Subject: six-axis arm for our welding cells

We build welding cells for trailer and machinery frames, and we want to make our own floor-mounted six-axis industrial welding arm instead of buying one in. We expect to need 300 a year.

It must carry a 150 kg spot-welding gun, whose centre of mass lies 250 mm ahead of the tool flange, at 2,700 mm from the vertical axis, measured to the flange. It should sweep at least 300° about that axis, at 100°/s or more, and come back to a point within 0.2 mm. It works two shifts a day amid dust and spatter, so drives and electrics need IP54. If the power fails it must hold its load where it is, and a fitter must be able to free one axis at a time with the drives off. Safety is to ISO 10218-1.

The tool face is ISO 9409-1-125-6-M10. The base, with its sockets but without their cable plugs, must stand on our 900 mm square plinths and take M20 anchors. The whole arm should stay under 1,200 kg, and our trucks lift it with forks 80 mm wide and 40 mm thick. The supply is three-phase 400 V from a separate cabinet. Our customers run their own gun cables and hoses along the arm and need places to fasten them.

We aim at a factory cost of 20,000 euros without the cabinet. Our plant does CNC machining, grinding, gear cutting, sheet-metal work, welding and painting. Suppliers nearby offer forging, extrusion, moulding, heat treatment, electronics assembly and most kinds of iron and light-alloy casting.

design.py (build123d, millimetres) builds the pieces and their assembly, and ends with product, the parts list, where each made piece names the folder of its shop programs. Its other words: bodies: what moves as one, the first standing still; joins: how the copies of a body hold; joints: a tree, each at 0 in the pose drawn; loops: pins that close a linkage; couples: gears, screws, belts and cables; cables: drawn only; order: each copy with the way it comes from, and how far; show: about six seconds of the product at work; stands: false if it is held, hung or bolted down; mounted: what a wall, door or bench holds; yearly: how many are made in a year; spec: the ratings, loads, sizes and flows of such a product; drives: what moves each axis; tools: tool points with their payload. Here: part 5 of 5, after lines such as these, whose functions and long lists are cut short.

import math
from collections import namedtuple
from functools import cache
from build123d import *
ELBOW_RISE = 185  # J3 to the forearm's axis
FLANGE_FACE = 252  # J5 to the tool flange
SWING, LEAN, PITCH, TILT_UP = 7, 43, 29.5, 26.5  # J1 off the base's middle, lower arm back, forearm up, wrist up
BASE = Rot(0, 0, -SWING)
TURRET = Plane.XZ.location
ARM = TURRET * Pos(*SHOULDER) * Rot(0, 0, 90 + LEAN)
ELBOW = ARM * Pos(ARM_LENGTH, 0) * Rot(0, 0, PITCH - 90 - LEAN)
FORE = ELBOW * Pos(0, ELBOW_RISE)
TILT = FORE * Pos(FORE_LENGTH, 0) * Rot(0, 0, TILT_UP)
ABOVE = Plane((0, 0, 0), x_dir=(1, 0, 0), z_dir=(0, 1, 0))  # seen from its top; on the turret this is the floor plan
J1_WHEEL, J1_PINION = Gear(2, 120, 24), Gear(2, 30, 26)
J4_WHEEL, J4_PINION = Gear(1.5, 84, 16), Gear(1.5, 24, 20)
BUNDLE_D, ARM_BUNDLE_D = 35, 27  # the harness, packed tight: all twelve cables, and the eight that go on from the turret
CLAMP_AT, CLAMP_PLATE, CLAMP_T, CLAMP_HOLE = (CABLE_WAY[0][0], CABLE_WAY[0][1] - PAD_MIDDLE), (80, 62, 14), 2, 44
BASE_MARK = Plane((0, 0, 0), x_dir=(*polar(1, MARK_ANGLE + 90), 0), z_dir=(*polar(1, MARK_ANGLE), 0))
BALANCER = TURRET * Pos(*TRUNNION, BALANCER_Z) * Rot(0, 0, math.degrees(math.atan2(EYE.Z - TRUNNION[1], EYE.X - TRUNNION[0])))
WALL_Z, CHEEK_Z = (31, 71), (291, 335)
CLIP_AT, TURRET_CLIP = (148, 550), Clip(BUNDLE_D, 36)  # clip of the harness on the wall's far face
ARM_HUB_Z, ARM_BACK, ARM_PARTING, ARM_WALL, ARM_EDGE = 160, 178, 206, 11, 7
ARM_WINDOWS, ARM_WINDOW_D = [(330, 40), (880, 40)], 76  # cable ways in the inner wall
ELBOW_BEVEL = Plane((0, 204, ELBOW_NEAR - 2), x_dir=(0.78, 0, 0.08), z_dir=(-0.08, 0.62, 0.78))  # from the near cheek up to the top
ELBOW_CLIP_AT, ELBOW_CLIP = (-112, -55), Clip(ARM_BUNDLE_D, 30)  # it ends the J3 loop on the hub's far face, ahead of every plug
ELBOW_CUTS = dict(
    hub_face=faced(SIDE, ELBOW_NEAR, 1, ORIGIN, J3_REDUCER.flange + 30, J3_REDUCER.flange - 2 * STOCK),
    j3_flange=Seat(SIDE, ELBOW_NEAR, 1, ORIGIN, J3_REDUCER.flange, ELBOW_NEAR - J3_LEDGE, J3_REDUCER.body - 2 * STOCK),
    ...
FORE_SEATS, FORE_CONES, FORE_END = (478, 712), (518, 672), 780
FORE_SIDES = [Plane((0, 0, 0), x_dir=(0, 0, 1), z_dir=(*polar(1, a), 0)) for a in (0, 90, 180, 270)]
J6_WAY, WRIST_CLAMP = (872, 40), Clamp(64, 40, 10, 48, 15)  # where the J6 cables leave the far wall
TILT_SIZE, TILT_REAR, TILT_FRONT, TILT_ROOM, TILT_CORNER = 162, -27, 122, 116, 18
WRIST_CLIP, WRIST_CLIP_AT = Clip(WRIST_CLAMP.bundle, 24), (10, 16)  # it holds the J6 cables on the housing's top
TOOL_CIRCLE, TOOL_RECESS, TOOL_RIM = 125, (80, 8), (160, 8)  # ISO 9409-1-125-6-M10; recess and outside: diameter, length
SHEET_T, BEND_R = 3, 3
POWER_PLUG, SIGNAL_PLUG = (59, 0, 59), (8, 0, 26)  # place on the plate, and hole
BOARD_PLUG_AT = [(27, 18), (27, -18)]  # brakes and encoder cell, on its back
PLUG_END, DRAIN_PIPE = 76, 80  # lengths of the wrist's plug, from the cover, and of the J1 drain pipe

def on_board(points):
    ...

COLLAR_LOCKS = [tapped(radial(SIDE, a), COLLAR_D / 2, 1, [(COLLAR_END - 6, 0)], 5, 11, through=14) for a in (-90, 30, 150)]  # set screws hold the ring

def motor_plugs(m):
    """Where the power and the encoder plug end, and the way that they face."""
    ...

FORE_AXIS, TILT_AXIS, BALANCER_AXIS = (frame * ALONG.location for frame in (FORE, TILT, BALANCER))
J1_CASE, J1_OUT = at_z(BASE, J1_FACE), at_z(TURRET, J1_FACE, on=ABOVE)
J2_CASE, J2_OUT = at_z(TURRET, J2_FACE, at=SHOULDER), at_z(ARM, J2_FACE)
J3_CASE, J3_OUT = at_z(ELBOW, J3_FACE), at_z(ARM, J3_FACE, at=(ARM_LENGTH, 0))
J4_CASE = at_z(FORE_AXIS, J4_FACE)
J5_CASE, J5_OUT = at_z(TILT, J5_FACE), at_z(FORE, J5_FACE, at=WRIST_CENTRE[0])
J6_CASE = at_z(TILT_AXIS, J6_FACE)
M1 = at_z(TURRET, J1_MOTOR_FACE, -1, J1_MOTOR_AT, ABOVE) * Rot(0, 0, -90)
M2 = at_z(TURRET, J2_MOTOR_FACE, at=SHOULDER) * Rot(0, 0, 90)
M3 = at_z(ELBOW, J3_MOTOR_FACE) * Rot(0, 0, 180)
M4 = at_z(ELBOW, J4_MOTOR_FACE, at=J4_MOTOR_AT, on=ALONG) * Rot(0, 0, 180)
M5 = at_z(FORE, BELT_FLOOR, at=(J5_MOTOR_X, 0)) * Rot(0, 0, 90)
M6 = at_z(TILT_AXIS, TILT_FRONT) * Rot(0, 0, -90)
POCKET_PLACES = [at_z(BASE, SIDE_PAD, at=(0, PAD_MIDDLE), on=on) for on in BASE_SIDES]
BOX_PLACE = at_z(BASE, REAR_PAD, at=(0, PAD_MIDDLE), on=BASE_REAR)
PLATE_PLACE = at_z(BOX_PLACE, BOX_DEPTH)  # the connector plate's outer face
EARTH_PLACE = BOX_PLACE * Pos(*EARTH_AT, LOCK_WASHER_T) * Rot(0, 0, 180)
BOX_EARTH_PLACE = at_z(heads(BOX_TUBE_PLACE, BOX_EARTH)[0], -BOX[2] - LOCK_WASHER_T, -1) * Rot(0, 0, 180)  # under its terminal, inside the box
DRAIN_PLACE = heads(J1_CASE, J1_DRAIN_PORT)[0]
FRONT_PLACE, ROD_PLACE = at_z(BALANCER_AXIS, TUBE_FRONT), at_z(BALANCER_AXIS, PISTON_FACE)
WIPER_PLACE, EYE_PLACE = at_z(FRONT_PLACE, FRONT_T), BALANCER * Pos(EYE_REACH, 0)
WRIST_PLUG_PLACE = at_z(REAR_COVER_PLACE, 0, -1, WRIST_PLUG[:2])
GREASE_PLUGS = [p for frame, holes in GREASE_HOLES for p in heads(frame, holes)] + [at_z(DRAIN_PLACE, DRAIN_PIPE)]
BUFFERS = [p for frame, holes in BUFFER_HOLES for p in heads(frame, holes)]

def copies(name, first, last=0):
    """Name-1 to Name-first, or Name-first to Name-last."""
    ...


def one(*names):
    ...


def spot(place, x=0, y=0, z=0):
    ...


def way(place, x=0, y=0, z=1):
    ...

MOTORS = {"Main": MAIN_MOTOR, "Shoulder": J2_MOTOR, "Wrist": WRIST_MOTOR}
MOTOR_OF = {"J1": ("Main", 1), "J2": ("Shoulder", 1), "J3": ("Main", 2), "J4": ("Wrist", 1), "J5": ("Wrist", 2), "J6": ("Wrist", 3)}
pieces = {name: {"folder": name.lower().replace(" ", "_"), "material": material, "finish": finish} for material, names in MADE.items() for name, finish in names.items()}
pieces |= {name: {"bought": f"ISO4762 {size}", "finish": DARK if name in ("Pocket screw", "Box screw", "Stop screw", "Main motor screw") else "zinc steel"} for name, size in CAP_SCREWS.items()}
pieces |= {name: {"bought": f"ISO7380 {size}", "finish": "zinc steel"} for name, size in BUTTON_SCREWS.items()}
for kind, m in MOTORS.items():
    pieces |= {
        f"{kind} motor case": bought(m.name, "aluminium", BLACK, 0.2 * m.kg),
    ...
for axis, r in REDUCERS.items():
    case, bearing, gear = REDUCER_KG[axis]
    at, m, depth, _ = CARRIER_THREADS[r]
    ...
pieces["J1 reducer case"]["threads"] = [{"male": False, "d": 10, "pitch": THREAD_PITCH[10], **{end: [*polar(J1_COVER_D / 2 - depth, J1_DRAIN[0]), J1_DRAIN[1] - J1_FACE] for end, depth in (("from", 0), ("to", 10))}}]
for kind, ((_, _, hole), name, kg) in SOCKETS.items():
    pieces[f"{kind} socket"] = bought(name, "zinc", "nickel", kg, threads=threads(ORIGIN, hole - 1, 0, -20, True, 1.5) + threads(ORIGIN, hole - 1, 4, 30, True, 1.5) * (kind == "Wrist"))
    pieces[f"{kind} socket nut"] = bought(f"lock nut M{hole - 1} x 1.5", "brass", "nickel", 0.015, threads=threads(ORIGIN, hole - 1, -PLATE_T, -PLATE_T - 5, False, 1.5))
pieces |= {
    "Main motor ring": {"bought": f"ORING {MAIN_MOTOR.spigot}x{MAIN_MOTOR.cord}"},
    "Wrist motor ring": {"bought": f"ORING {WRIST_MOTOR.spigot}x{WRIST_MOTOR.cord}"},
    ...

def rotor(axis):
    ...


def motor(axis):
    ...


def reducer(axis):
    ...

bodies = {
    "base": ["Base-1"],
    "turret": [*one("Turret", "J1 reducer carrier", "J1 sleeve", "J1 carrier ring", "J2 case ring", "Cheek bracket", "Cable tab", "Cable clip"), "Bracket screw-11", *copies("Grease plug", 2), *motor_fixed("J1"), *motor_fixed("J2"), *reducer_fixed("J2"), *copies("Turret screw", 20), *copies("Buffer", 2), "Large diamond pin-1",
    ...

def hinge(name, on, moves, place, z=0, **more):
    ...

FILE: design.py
# Ranges from the pose as drawn. J1: 165 each way; J2: 65 back to 70 forward; J3: 165 in all; J4: 210, J5: 115 and J6: 360 each way.
# They are the controller's: its safety unit reads both channels of each encoder, and brakes an axis that comes too fast to halt within its range.
# Beyond them J1, J2 and J3 meet buffers both ways, J2 after 1 degree and the others after 3 to 5; the wrist's axes have none. J2's dog lands on its lugs at 69 back and 74 forward, with the arm clear of the balancer and stroke to spare.
# The buffers take an overrun at set-up speed, and the cast lugs and the dowelled J1 block behind them bear the drives' peak torque; they are not made for a crash at full speed, and are renewed after one.
joints = [
    hinge("J1", "base", "turret", J1_OUT, -60, range=[-165 - SWING, 165 - SWING]),
    hinge("J2", "turret", "lower arm", J2_OUT, -60, range=[-70 - LEAN, 65 - LEAN]),
    hinge("J3", "lower arm", "elbow", J3_OUT, -60, range=[-50, 115]),
    hinge("J4", "elbow", "forearm", J4_CASE, -50, range=[-210, 210]),
    hinge("J5", "forearm", "wrist", J5_OUT, -40, range=[-115 - TILT_UP, 115 - TILT_UP]),
    hinge("J6", "wrist", "flange", J6_CASE, -30, range=[-360, 360]),
    hinge("balancer pivot", "turret", "balancer", BALANCER),
    {"name": "balancer stroke", "type": "slide", "on": "balancer", "moves": "balancer rod", "at": spot(FRONT_PLACE), "axis": way(BALANCER_AXIS), "range": [-63, 175]},
    hinge("J1 input", "turret", "J1 input", J1_OUT, -30),
    hinge("J1 rotor", "turret", "J1 rotor", M1, -15),
    hinge("J2 rotor", "turret", "J2 rotor", M2, -15),
    hinge("J3 rotor", "elbow", "J3 rotor", M3, -15),
    hinge("J4 input", "elbow", "J4 input", J4_CASE, -30),
    hinge("J4 rotor", "elbow", "J4 rotor", M4, -12),
    hinge("J5 input", "forearm", "J5 input", J5_OUT, 6),
    hinge("J5 rotor", "forearm", "J5 rotor", M5, -12),
    hinge("J6 rotor", "wrist", "J6 rotor", M6, -12),
]


def geared(follows, axis, ratio, turning="carrier"):
    return {"follows": follows, "drive": axis, "ratio": ratio, "between": one(f"{axis} input gear", f"{axis} reducer {turning}"), "unit": True}


couples = [
    geared("J1 input", "J1", 36.3),
    {"follows": "J1 rotor", "drive": "J1 input", "ratio": J1_WHEEL.teeth / J1_PINION.teeth, "between": one("J1 pinion", "J1 wheel")},
    geared("J2 rotor", "J2", 159),
    geared("J3 rotor", "J3", -185),
    geared("J4 input", "J4", -55),
    {"follows": "J4 rotor", "drive": "J4 input", "ratio": -J4_WHEEL.teeth / J4_PINION.teeth, "between": one("J4 pinion", "J4 wheel")},
    geared("J5 input", "J5", -160, "case"),
    {"follows": "J5 rotor", "drive": "J5 input", "between": one("Small pulley", "Large pulley"), "belt": "Belt-1"},
    geared("J6 rotor", "J6", 81),
]


def drive(axis, rated, peak, speed):
    kind, k = MOTOR_OF[axis]
    return {"joint": axis, "by": [f"{kind} motor stator-{k}", rotor(axis)], "rated": rated, "peak": peak, "speed": speed, "brake": True}


# Motor torque x ratio x 0.8, or the reducer's rating where that is less; 3,000 rpm at most on the large motors, 4,500 on the small ones.
# With 150 kg centred 250 from the flange, weight asks up to 8,500 N m of J2; the balancer leaves the drive 4,100 at most, reaching forward or stretched back overhead.
# J2's brake holds 11,400 N m, and so the arm without gas; the controller stops it when J2's current shows that the spring has lost a tenth of its charge.
# With the load's centre 250 from the flange, weight asks 780 N m of J4 and J5, and tilts the J4 reducer with 2,500; the controller holds J2 and J3 to the accelerations that keep this under 4,400.
drives = [drive("J1", 3300, 8200, 120), drive("J2", 4900, 12200, 110), drive("J3", 3700, 9300, 97), drive("J4", 980, 2000, 140), drive("J5", 1000, 2500, 135), drive("J6", 410, 1000, 280)]


def put(what, place, sign=1, travel=80):
    """A step of the assembly: these come along the Z of that place."""
    return {"put": what if isinstance(what, list) else [what], "from": way(place, z=sign), "travel": travel}


def group(name, first, *steps):
    return {"group": name, "steps": [{"put": first if isinstance(first, list) else [first]}, *steps]}


def row_screws(name, along):
    """Each row of the forearm's screws comes in from its side, and then along the tube."""
    moves = [[spot(Location(Vector(way(FORE_AXIS)) * along)), spot(Location(Vector(way(FORE_AXIS, *on.z_dir)) * 150))] for on in FORE_SIDES]
    return [{"put": copies(name, 16)[k::4], "path": path} for k, path in enumerate(moves)]


def each(name, first, last, places, travel=30):
    """These copies go in one by one, each along the Z of its own place."""
    return [put(f"{name}-{k}", places[k - 1], travel=travel) for k in range(first, last + 1)]


def motor_on(axis, place, ring, screws, travel=200):
    return [put(ring, place, -1, travel), put(f"@{axis} motor" if axis in ("J1", "J4") else motor(axis), place, -1, travel), put(screws, place, -1, travel + 150)]


order = [
    {"put": ["Base-1"]},
    *(step for k, p in enumerate(POCKET_PLACES, 1) for step in (group(f"pocket {k}", f"Pocket plate-{k}", put(f"Fork pocket-{k}", p)), put(f"@pocket {k}", p), put(copies("Pocket screw", 4 * k - 3, 4 * k), p, travel=130))),
    put("Plug-3", BASE * BASE_MARK.location),
    put(["Large dowel-1", "Large diamond pin-4"], BASE), put("Stop block-1", BASE), put(copies("Stop screw", 2), BASE), *each("Buffer", 3, 4, BUFFERS),
    group("J1 reducer", reducer("J1"), put("J1 sleeve seal-1", BASE, -1)), put("@J1 reducer", BASE, travel=200), put(copies("J1 case screw", 20), BASE),
    put("Drain pipe-1", DRAIN_PLACE, travel=100), *each("Grease plug", 11, 11, GREASE_PLUGS),
    put("J1 wheel-1", BASE), put(copies("J1 wheel screw", 6), BASE), put("J1 carrier ring-1", BASE),
    group("turret", "Turret-1", put("J1 sleeve-1", BASE, -1, 150)), put("@turret", BASE, travel=250), put("Large diamond pin-1", BASE, travel=450), put(copies("Turret screw", 20) + one("Grease plug"), BASE, travel=450),
    group("J1 motor", motor("J1"), put("J1 pinion-1", M1), put("J1 end washer-1", M1), put("J1 end screw-1", M1)),
    *motor_on("J1", M1, "Main motor ring-1", copies("Main motor screw", 4)),
    put("J2 case ring-1", TURRET, travel=300), put(reducer("J2"), TURRET, travel=400), put(copies("J2 case screw", 16), TURRET, travel=120),
    *motor_on("J2", M2, "Main motor ring-2", copies("Main motor screw", 5, 8), 320), put("Draw screw-1", TURRET, travel=220),
    put(["Grease plug-2", "Cable clip-1"], TURRET, -1, 450), put("Bracket screw-11", TURRET, -1, 450), put(copies("Buffer", 2), BASE, travel=15),
    group("lower arm", "Lower arm-1", put(copies("Large diamond pin", 2, 3) + copies("Harness clamp", 2) + one("J2 carrier ring", "J3 carrier ring"), ARM, -1), put(copies("Clamp screw", 4), ARM, -1), *each("Buffer", 5, 6, BUFFERS)),
    {"put": ["@lower arm"], "path": [[0, -46, 0], [-150, 0, 500]]},
    put(copies("Shoulder screw", 24), ARM, travel=160), put("Hub plug-1", ARM, travel=120),
    group("rod eye", "Rod eye-1", put(one("Eye bearing outer", "Eye bearing inner"), BALANCER)),
    group("wiper plate", "Wiper plate-1", put("Rod wiper-1", BALANCER_AXIS)),
    group("gas spring", one("Gas spring cylinder", "Gas spring rod"), put("Front plate-1", BALANCER_AXIS, travel=180), put("@wiper plate", BALANCER_AXIS, travel=160), put(copies("Cylinder screw", 4), BALANCER_AXIS),
          put("@rod eye", BALANCER_AXIS), put("Lock screw-1", BALANCER * ABOVE.location, -1)),
    group("balancer", "Balancer tube-1", put("Trunnion ring-1", BALANCER_AXIS, travel=340), put("Balancer flange-1", BALANCER_AXIS), put("Balancer cap-1", BALANCER_AXIS, -1),
          put("Plug-2", BALANCER * ABOVE.location), put("Trunnion bush-1", BALANCER), put("Trunnion bush-2", BALANCER, -1),
          put("@gas spring", BALANCER_AXIS, travel=540), put(copies("Front screw", 4), BALANCER_AXIS), put("Vent plug-1", BALANCER_AXIS, -1)),
    # The balancer is pinned empty, when its rod slides by hand, and is charged through its cap afterwards; it is let down there before a pin is drawn.
    put("@balancer", BALANCER_AXIS, -1, 650),
    put("Trunnion pin-1", TURRET), put(copies("Trunnion screw", 4), TURRET), put("Trunnion pin-2", TURRET, -1), put(copies("Trunnion screw", 5, 8), TURRET, -1),
    put("Rod pin-1", TURRET, travel=190), put(copies("Rod pin screw", 4), TURRET, travel=130),
    group("J4 motor", motor("J4"), put("J4 pinion-1", M4), put("End washer-1", M4), put("End screw-1", M4)),
    group("J4 reducer", reducer("J4"), put("J4 wheel-1", FORE_AXIS, -1), put(copies("J4 wheel screw", 6), FORE_AXIS, -1)),
    group("rear cover", "Rear cover-1", put("Wrist socket-1", FORE_AXIS, -1), put("Wrist socket nut-1", FORE_AXIS)),
    group("elbow", "Elbow housing-1", put("J3 case ring-1", ELBOW), put(reducer("J3"), ELBOW, travel=220), put(copies("J3 case screw", 18), ELBOW), put(copies("Grease plug", 3, 5), ELBOW, -1, 200),
          put("Elbow clip-1", ELBOW, -1, 200), put("Bracket screw-13", ELBOW, -1, 200), *motor_on("J3", M3, "Main motor ring-3", copies("Main motor screw", 9, 12)), put("Draw screw-2", ELBOW, travel=220),
          put(one("Sleeve seal", "Collar seal"), FORE_AXIS), put("Collar-1", FORE_AXIS), put("J4 case ring-1", FORE_AXIS), put("@J4 reducer", FORE_AXIS, travel=200), put(copies("J4 case screw", 12), FORE_AXIS, travel=160),
          put("Collar ring-1", FORE_AXIS), *(put(name, FORE_AXIS * holes.on.location) for name, holes in zip(copies("Ring screw", 3), COLLAR_LOCKS)), put("J4 carrier ring-1", FORE_AXIS),
          *motor_on("J4", M4, "Wrist motor ring-1", copies("Wrist motor screw", 4), 320),
          put("@rear cover", FORE_AXIS, -1), put(copies("Rear cover screw", 6), FORE_AXIS, -1), put(one("Large grommet", "Wrist plug"), FORE_AXIS, -1), put("Plug-1", ELBOW), put("Plug-5", ELBOW * ELBOW_BEVEL.location), *each("Grease plug", 6, 6, GREASE_PLUGS)),
    put("@elbow", ARM, -1, 150), put(copies("Elbow screw", 24), ARM, travel=120),
    group("forearm", "Forearm-1", put(["J4 sleeve-1", "Diamond pin-3"], FORE_AXIS, travel=560), put("Diamond pin-2", FORE_AXIS, -1)), put("@forearm", FORE_AXIS, travel=240), *row_screws("Forearm screw", 60),
    group("wrist body", "Wrist body-1", put("Neck grommet-1", FORE_AXIS, -1), put(["Wrist clamp-1", "Diamond pin-4"], FORE, -1), put(copies("Clamp screw", 5, 6), FORE, -1), put("Plug-6", FORE * ABOVE.location, -1)),
    put("@wrist body", FORE_AXIS), *row_screws("Wrist screw", -90),
    put(one("Input bearing inner", "Input bearing outer"), FORE, -1), put("J5 carrier ring-1", FORE, -1),
    group("J6 drive", "Wrist drum-1", put("J6 case ring-1", TILT_AXIS), put(reducer("J6"), TILT_AXIS, travel=100), put(copies("J6 case screw", 4), TILT_AXIS),
          *motor_on("J6", M6, "Wrist motor ring-2", copies("Wrist motor screw", 5, 8), 100), put("J6 draw screw-1", TILT_AXIS), *each("Grease plug", 9, 10, GREASE_PLUGS)),
    group("tool flange", "Tool flange-1", put("Diamond pin-5", TILT_AXIS, -1)),
    group("wrist", "Tilt housing-1", put("Plug-4", TILT * ABOVE.location, -1), put("Wrist clip-1", TILT * ABOVE.location), put("Bracket screw-12", TILT * ABOVE.location), *each("Grease plug", 7, 8, GREASE_PLUGS),
          put(one("Dowel", "Diamond pin"), TILT_AXIS), put("@J6 drive", TILT_AXIS, travel=230), put(copies("Drum screw", 8), TILT_AXIS, travel=140),
          put("J6 carrier ring-1", TILT_AXIS), put("@tool flange", TILT_AXIS), put(copies("Flange screw", 12), TILT_AXIS),
          put("J5 case ring-1", TILT), put(reducer("J5"), TILT), put(copies("J5 case screw", 12), TILT)),
    put("@wrist", FORE, -1, 120), put(copies("J5 carrier washer", 12), FORE), put(copies("J5 carrier screw", 12), FORE), put("Input seal-1", FORE),
    group("J5 motor", motor("J5"), put("Motor plate-1", FORE), put(copies("J5 motor screw", 4), FORE, -1, 240), put("Small pulley-1", FORE), put("End washer-2", FORE), put("End screw-2", FORE)),
    put("@J5 motor", FORE, travel=260), put(copies("Motor plate washer", 4), FORE), put(copies("Motor plate screw", 4), FORE),
    put("Pulley key-1", FORE_AXIS, travel=8), put("Large pulley-1", FORE), put("End washer-3", FORE), put("End screw-3", FORE), {"put": ["Belt-1"], "in_place": "wound"},
    put("Cover gasket-1", FORE), put("Oval cover-1", FORE), put(copies("Cover screw", 6) + copies("Cover plug", 2), FORE),
    put(one("Lower bracket", "Upper bracket", "Swivel bracket", "Cheek bracket", "Cable tab"), TURRET, travel=120), put(copies("Bracket screw", 8) + copies("Swivel screw", 2), TURRET, travel=120),
    put("Swivel pad-1", TURRET), put(copies("Pad screw", 4), TURRET),
    put("Top bracket-1", ELBOW * ABOVE.location), put(copies("Bracket screw", 9, 10), ELBOW * ABOVE.location),
    group("clamp plate", "Clamp plate-1", put(copies("Clamp stud", 2), BOX_PLACE, -1), put("Clamp gasket-1", BOX_PLACE, -1), put(["Base grommet-1", *copies("Pillar", 2)], BOX_PLACE)),
    group("connector plate", "Connector plate-1", put(copies("Standoff", 4), BOX_PLACE), put(one("Power socket", "Signal socket"), BOX_PLACE), put(one("Power socket nut", "Signal socket nut"), BOX_PLACE, -1),
          put(copies("Button cap", 7), BOX_PLACE), put("Brake board-1", BOX_PLACE, -1), put(copies("Board screw", 4), BOX_PLACE, -1), put("@clamp plate", BOX_PLACE, -1), put(copies("Pillar screw", 2), BOX_PLACE)),
    *(put(name, BOX_PLACE) for name in ("Box gasket-1", "Earth washer-1", "Earth terminal-1", "Earth washer-2", "Earth screw-1")),

    group("connector box", "Connector box-1", *(put(name, BOX_EARTH_PLACE, -1, 30) for name in ("Earth washer-4", "Box earth screw-1")), *(put(name, BOX_EARTH_PLACE, travel=30) for name in ("Earth washer-3", "Earth terminal-2", "Earth nut-1"))),
    put("@connector box", BOX_PLACE), put("Box gasket-2", BOX_PLACE), put("@connector plate", BOX_PLACE, travel=120), put(copies("Box screw", 4), BOX_PLACE, travel=120),
]

joins = [
    *([f"Fork pocket-{k}", f"Pocket plate-{k}", "weld"] for k in (1, 2)),  # MIG fillets along the tube's corners
    *([name, "Balancer tube-1", "weld"] for name in one("Balancer cap", "Trunnion ring", "Balancer flange")),  # MIG, all round
    *([f"Trunnion bush-{k}", "Trunnion ring-1", "press"] for k in (1, 2)),
    ["Eye bearing outer-1", "Rod eye-1", "press"], ["Rod wiper-1", "Wiper plate-1", "press"], ["Vent plug-1", "Balancer cap-1", "press"],
    *([name, "Connector plate-1", "press"] for name in copies("Standoff", 4) + copies("Button cap", 7)),
    *([name, "Clamp plate-1", "press"] for name in copies("Clamp stud", 2) + one("Base grommet")), ["Clamp gasket-1", "Clamp plate-1", "glue"],
    *([pin, link, "press"] for pin, link in zip(copies("Large diamond pin", 4), one("Turret", "Lower arm", "Lower arm", "Base"))),
    *([pin, link, "press"] for pin, link in zip(copies("Diamond pin", 5), one("Tilt housing", "Forearm", "Forearm", "Wrist body", "Tool flange"))),
    ["J1 sleeve-1", "Turret-1", "press"], ["J4 sleeve-1", "Forearm-1", "press"], ["J1 sleeve seal-1", "J1 reducer case-1", "press"], ["Sleeve seal-1", "Elbow housing-1", "press"],
    ["Large grommet-1", "Rear cover-1", "press"], ["Neck grommet-1", "Wrist body-1", "press"], ["Input seal-1", "Wrist body-1", "press"],
]


def marks(body, frame, *points):
    return [(body, (frame * Pos(*p)).position) for p in points]


def lane(corners, r, angle):
    """The corners of a cable that lies so far off the middle of its bundle."""
    runs = [(b[1] - a[1]).normalized() for a, b in zip(corners, corners[1:])]
    across = runs[0].cross(Vector(0, 0, 1)).normalized()
    off, out = across.rotate(Axis((0, 0, 0), runs[0]), angle) * r, []
    for (body, p), u, v in zip(corners, runs[:1] + runs, runs + runs[-1:]):
        mitre = (u + v).normalized()
        out.append((body, p + off - u * (off.dot(mitre) / u.dot(mitre))))
        off -= mitre * (2 * off.dot(mitre))
    return out


def cable(d, finish, corners):
    """Straight runs between these corners, each bent as widely as its neighbours allow, to a radius of 90 at most."""
    runs = [b[1] - a[1] for a, b in zip(corners, corners[1:])]
    turns = [0] + [math.tan(math.radians(u.get_angle(v)) / 2) for u, v in zip(runs, runs[1:])] + [0]
    room = [(run.length - 3) / (a + b + 1e-9) for run, a, b in zip(runs, turns, turns[1:])]
    through = [(*corners[0], runs[0])]
    for k, (body, p) in enumerate(corners[1:-1], 1):
        u, v, r = runs[k - 1].normalized(), runs[k].normalized(), min(room[k - 1], room[k], 90)
        if turns[k] > 0.02:
            crown = [(body, p + (v - u).normalized() * r * (math.hypot(1, turns[k]) - 1), u + v)] if turns[k] > 0.5 else []
            through += [(body, p - u * r * turns[k], u), *crown, (body, p + v * r * turns[k], v)]
        else:
            through.append((body, p, u + v))
    through.append((*corners[-1], runs[-1]))
    return {"d": d, "finish": finish, "through": [[body, [round(c, 2) for c in p], [round(c, 4) for c in u.normalized()]] for body, p, u in through]}


def straight_on(corners, length):
    (_, before), (body, last) = corners[-2:]
    return [(body, last + (last - before).normalized() * length)]


def plug_end(body, place, m, k, lead):
    end, out = motor_plugs(m)[k]
    return marks(body, place, Vector(end) + Vector(out) * lead, end)


# The harness: through the base, up the J1 sleeve, in a loop to the lower arm, through it, in a loop to the elbow, and along the J4 axis.
# All cables cross a joint together, gripped on both sides of it, and branch off to their plugs only beyond the second grip.
WORLD = Location()
# J1 twists the 1,100 between the base's grommet and the turret's clip, J4 the 760 between the wrist's socket and the neck's grommet; the cables are of the kind made for torsion.
# The bow under the J1 reducer lets the connector plate be drawn out by 120, to change the cell or the fuse with the supply off.
IN_CLIP = (CLIP_AT[0] - TURRET_CLIP.reach, BUNDLE_D / 2 + SHEET_T - WALL_Z[0])
TO_TURRET = [*marks("base", BOX_PLACE, *((*CLAMP_AT, z) for z in (25, 8, 1, -24))), *marks("base", BASE, (-228, -34, 30), (-160, -34, 30), (-135, -190, 30), (0, -190, 30), (0, 0, 30), (0, 0, 84), (0, 0, 150)),
             *marks("turret", WORLD, (0, 0, 298), (*IN_CLIP, 440), (*IN_CLIP, CLIP_AT[1] + 14))]
IN_ELBOW_CLIP = (ELBOW_CLIP_AT[0] - ELBOW_CLIP.reach, ELBOW_CUTS["clip"].z - SHEET_T - ARM_BUNDLE_D / 2)
J2_LOOP = marks("turret", WORLD, (*IN_CLIP, 650)) + marks("lower arm", ARM, (350, 70, -115), (525, 70, -115), (525, 40, 75), (*ARM_WINDOWS[0], 75))
J3_LOOP = marks("lower arm", ARM, (*ARM_WINDOWS[1], -170), (1000, 160, -170)) + marks("elbow", ELBOW, *((IN_ELBOW_CLIP[0], ELBOW_CLIP_AT[1] + y, IN_ELBOW_CLIP[1]) for y in (-110, 14)))
IN_ARM = marks("lower arm", ARM, *((*ARM_WINDOWS[0], ARM_BACK + z) for z in (-10, 0, 80)), *((*ARM_WINDOWS[1], ARM_BACK + z) for z in (80, 0, -10)))
TO_ELBOW = J2_LOOP + IN_ARM + J3_LOOP
TO_PLUG = marks("elbow", WRIST_PLUG_PLACE, (0, 0, PLUG_END + 60), (0, 0, PLUG_END))
TO_WRIST = marks("elbow", WRIST_PLUG_PLACE, (0, 0, -20), (0, 0, -80)) + marks("elbow", ELBOW, (190, ELBOW_RISE, 0)) + marks("forearm", FORE, (470, 0, 0), (640, 22, 0), *((FORE_END + x, 0, 0) for x in (-20, 17, 42)))
LOOP_Z, IN_WRIST_CLIP = -128, (TILT_SIZE / 2 + SHEET_T + WRIST_CLIP.bundle / 2, -WRIST_CLIP_AT[1] - WRIST_CLIP.reach)
TO_J6 = [*marks("forearm", FORE, (*J6_WAY, -24), (*J6_WAY, -95), (*J6_WAY, LOOP_Z), (890, 190, LOOP_Z), (1030, 240, LOOP_Z)),
         *marks("wrist", TILT, (50, 215, LOOP_Z), (70, IN_WRIST_CLIP[0], LOOP_Z), *((x, *IN_WRIST_CLIP) for x in (70, 24, -128)))]
# Each cable's place in its bundle, as radius and angle: power, encoder
LANE_TURN = -45
LANES = {"J1": ((7, 240), (14.5, 211)), "J2": ((7, 120), (14.5, 149)), "J3": ((7, 0), (14.5, 29)), "J4": ((12.2, 60), (14.5, 91)), "J5": ((12.2, 300), (14.5, 331)), "J6": ((12.2, 180), (14.5, 269))}
ARM_LANES = {"J3": ((7.5, 0), (10.5, 57)), "J4": ((9, 102), (10.5, 147)), "J5": ((9, 258), (10.5, 303)), "J6": ((3.9, 180), (10.5, 213))}
WRIST_LANES = {"J5": ((4.5, 0), (6, 90)), "J6": ((4.5, 180), (6, 270))}
J6_LANES = ((3, 0), (4.5, 180))
PINS = ((POWER_PLUG[0] - 8, POWER_PLUG[1] - 4), SIGNAL_PLUG[:2])  # the middle of the motors' poles on each socket


def motor_cables(axis, k):
    """From its socket to its motor, for J5 and J6 by way of the wrist's plug: k is 0 for power and brake, 1 for the encoder."""
    m, (r, angle), side, beyond = MOTORS[MOTOR_OF[axis][0]], LANES[axis][k], 1 - 2 * k, []
    path = lane(marks("base", PLATE_PLACE, (*PINS[k], -20), (*PINS[k], -36)), r / (1 + k), angle + LANE_TURN) + lane(TO_TURRET, r, angle + LANE_TURN)
    if axis in ARM_LANES:
        r, angle = ARM_LANES[axis][k]
        path += lane(TO_TURRET + TO_ELBOW, r, angle + LANE_TURN)[len(TO_TURRET):]
    if axis == "J1":
        path += straight_on(path, 60) + marks("turret", WORLD, (64 - 30 * k, 105 - 40 * k, 624)) + plug_end("turret", M1, m, k, 70 - 30 * k)
    elif axis == "J2":
        path += straight_on(path, 60) + plug_end("turret", M2, m, k, 80 + 40 * k)
    elif axis == "J3":
        path += straight_on(path, 60) + marks("elbow", ELBOW, *((-125 - 20 * k, y, -187 - 63 * k) for y in (20, 20 * k - 165))) + plug_end("elbow", M3, m, k, 51 - 20 * k)
    elif axis == "J4":
        path += straight_on(path, 60) + plug_end("elbow", M4, m, k, 150)
    else:
        path += straight_on(path, 160) + lane(TO_PLUG, *WRIST_LANES[axis][k])
        beyond = lane(TO_WRIST, *WRIST_LANES[axis][k])
        if axis == "J5":
            beyond += marks("forearm", FORE, (862, 22 * side, -54)) + plug_end("forearm", M5, m, k, 36)
        else:
            beyond += lane(TO_J6, *J6_LANES[k]) + plug_end("wrist", M6, m, k, 40)
    return [cable(6 if k else 12 if m.frame > 100 else 9, ("#1c1c1c rubber", "#34343a rubber")[k], corners) for corners in (path, beyond) if corners]


# Supply, all from the cabinet, which is left out:
#   400 V from six fused drives: power socket, then one cable a motor (J1 and J3: 4 x 2.5 + 2 x 1 mm2, 14 A, 40 A peak, on the 46 A poles; J2: 4 x 4 + 2 x 1 mm2, 26 A, 65 A peak, on the 80 A poles;
#     J4 to J6: 4 x 1 + 2 x 0.5 mm2, 6 A, 18 A peak, on the 23 A poles). Those of J5 and J6 part at the wrist's plug on the elbow.
#   Earth: 4 mm2 from the power socket to a screw of its own in the base, and to another in the connector box; each motor's earth core bonds the link that carries it.
#   24 V, 0.9 A at most, for each brake: from its own drive's monitored brake output, through both stop contactors, on a pole of its own, to the pair in its motor's cable. A brake lifts only while this voltage is applied:
#     a broken or earthed core leaves it on. Its suppressor on the board lets it close quickly.
#   24 V, 4 A to move an axis by hand, backed up by a 7 Ah battery in the cabinet: dead unless the cabinet's key switch has shut the drives off; power socket, the board's 6.3 A fuse, its enabling button, and then the button of that axis. Both must be held.
#   5 V, 1 A, the serial line and the thermal protector's pair: signal socket, then one screened cable a motor; its drive trips on an overheated winding. The 3.6 V cell on the board keeps the encoders' count of turns,
#     and a capacitor does so for ten minutes while the cell is changed.
#   The stop buttons and the enabling switch open two contactors in the cabinet, which cut the drives and drop the brakes.
cables = [run for axis in MOTOR_OF for k in (0, 1) for run in motor_cables(axis, k)]
cables += [cable(d, "#1c1c1c rubber", marks("base", PLATE_PLACE, (x + dx, y + dy, -20), (x + dx, y + dy, -46), (*end, -46), (*end, -20)))
           for (x, y, _), (d, dx, dy), end in zip((POWER_PLUG, SIGNAL_PLUG), ((6, -14, 16), (3, 4, -8)), on_board(BOARD_PLUG_AT))]
# Each earth lead makes a turn round the box, and so lets the plate out as far as the harness does.
EARTH_LEADS = [(16, ((44, 24, 34), (-14, 26, 28), (-20, -24, 22), (-60, -24, 14), (-60, 32, 6)), EARTH_PLACE), (-16, ((56, -42.5, 48), (-24, -42.5, 46), (-34, 22, 34), (-80, 22, 32)), BOX_EARTH_PLACE)]
cables += [cable(4, "#9acd32 rubber", marks("base", PLATE_PLACE, *((POWER_PLUG[0] + 18, y, z) for z in (-20, -38))) + marks("base", BOX_PLACE, *turn) + marks("base", place, (36, 0, 2.6), (17, 0, 2.6))) for y, turn, place in EARTH_LEADS]

product = {
    "name": "Six-axis industrial robot arm, 150 kg",
    "yearly": 300,
    "pieces": pieces,
    "bodies": bodies,
    "joins": joins,
    "joints": joints,
    "loops": [{"between": ["balancer rod", "lower arm"], "at": spot(EYE_PLACE), "axis": way(BALANCER)}],
    "couples": couples,
    "drives": drives,
    "tools": [{"on": "Tool flange-1", "at": spot(TILT_AXIS, z=FLANGE_FACE), "payload_kg": 150}],
    "cables": cables,
    "order": order,
    "show": [
        {"move": {"J1": -35, "J2": -62, "J3": -8, "J4": 0, "J5": -70, "J6": 0}, "seconds": 1.8},
        {"move": {"J1": -35, "J2": -78, "J3": 4, "J4": 25, "J5": -85, "J6": -60}, "seconds": 0.8},
        {"move": {"J1": 30, "J2": -78, "J3": 4, "J4": -25, "J5": -85, "J6": 120}, "seconds": 1.8, "steady": True},
        {"move": {"J1": 0, "J2": 0, "J3": 0, "J4": 0, "J5": 0, "J6": 0}, "seconds": 1.8},
    ],
    "stands": False,
    "mounted": ["Base-1"],
    # IP54 is that of the motors, the connector box, the belt room and the grease rooms; the cable ways through base, arm and wrist are open and drain
    "spec": {"grams": 1000000, "volts": 400, "ip": 54, "mates": [["Tool flange-1", f"PCD {TOOL_CIRCLE}"]]},
}
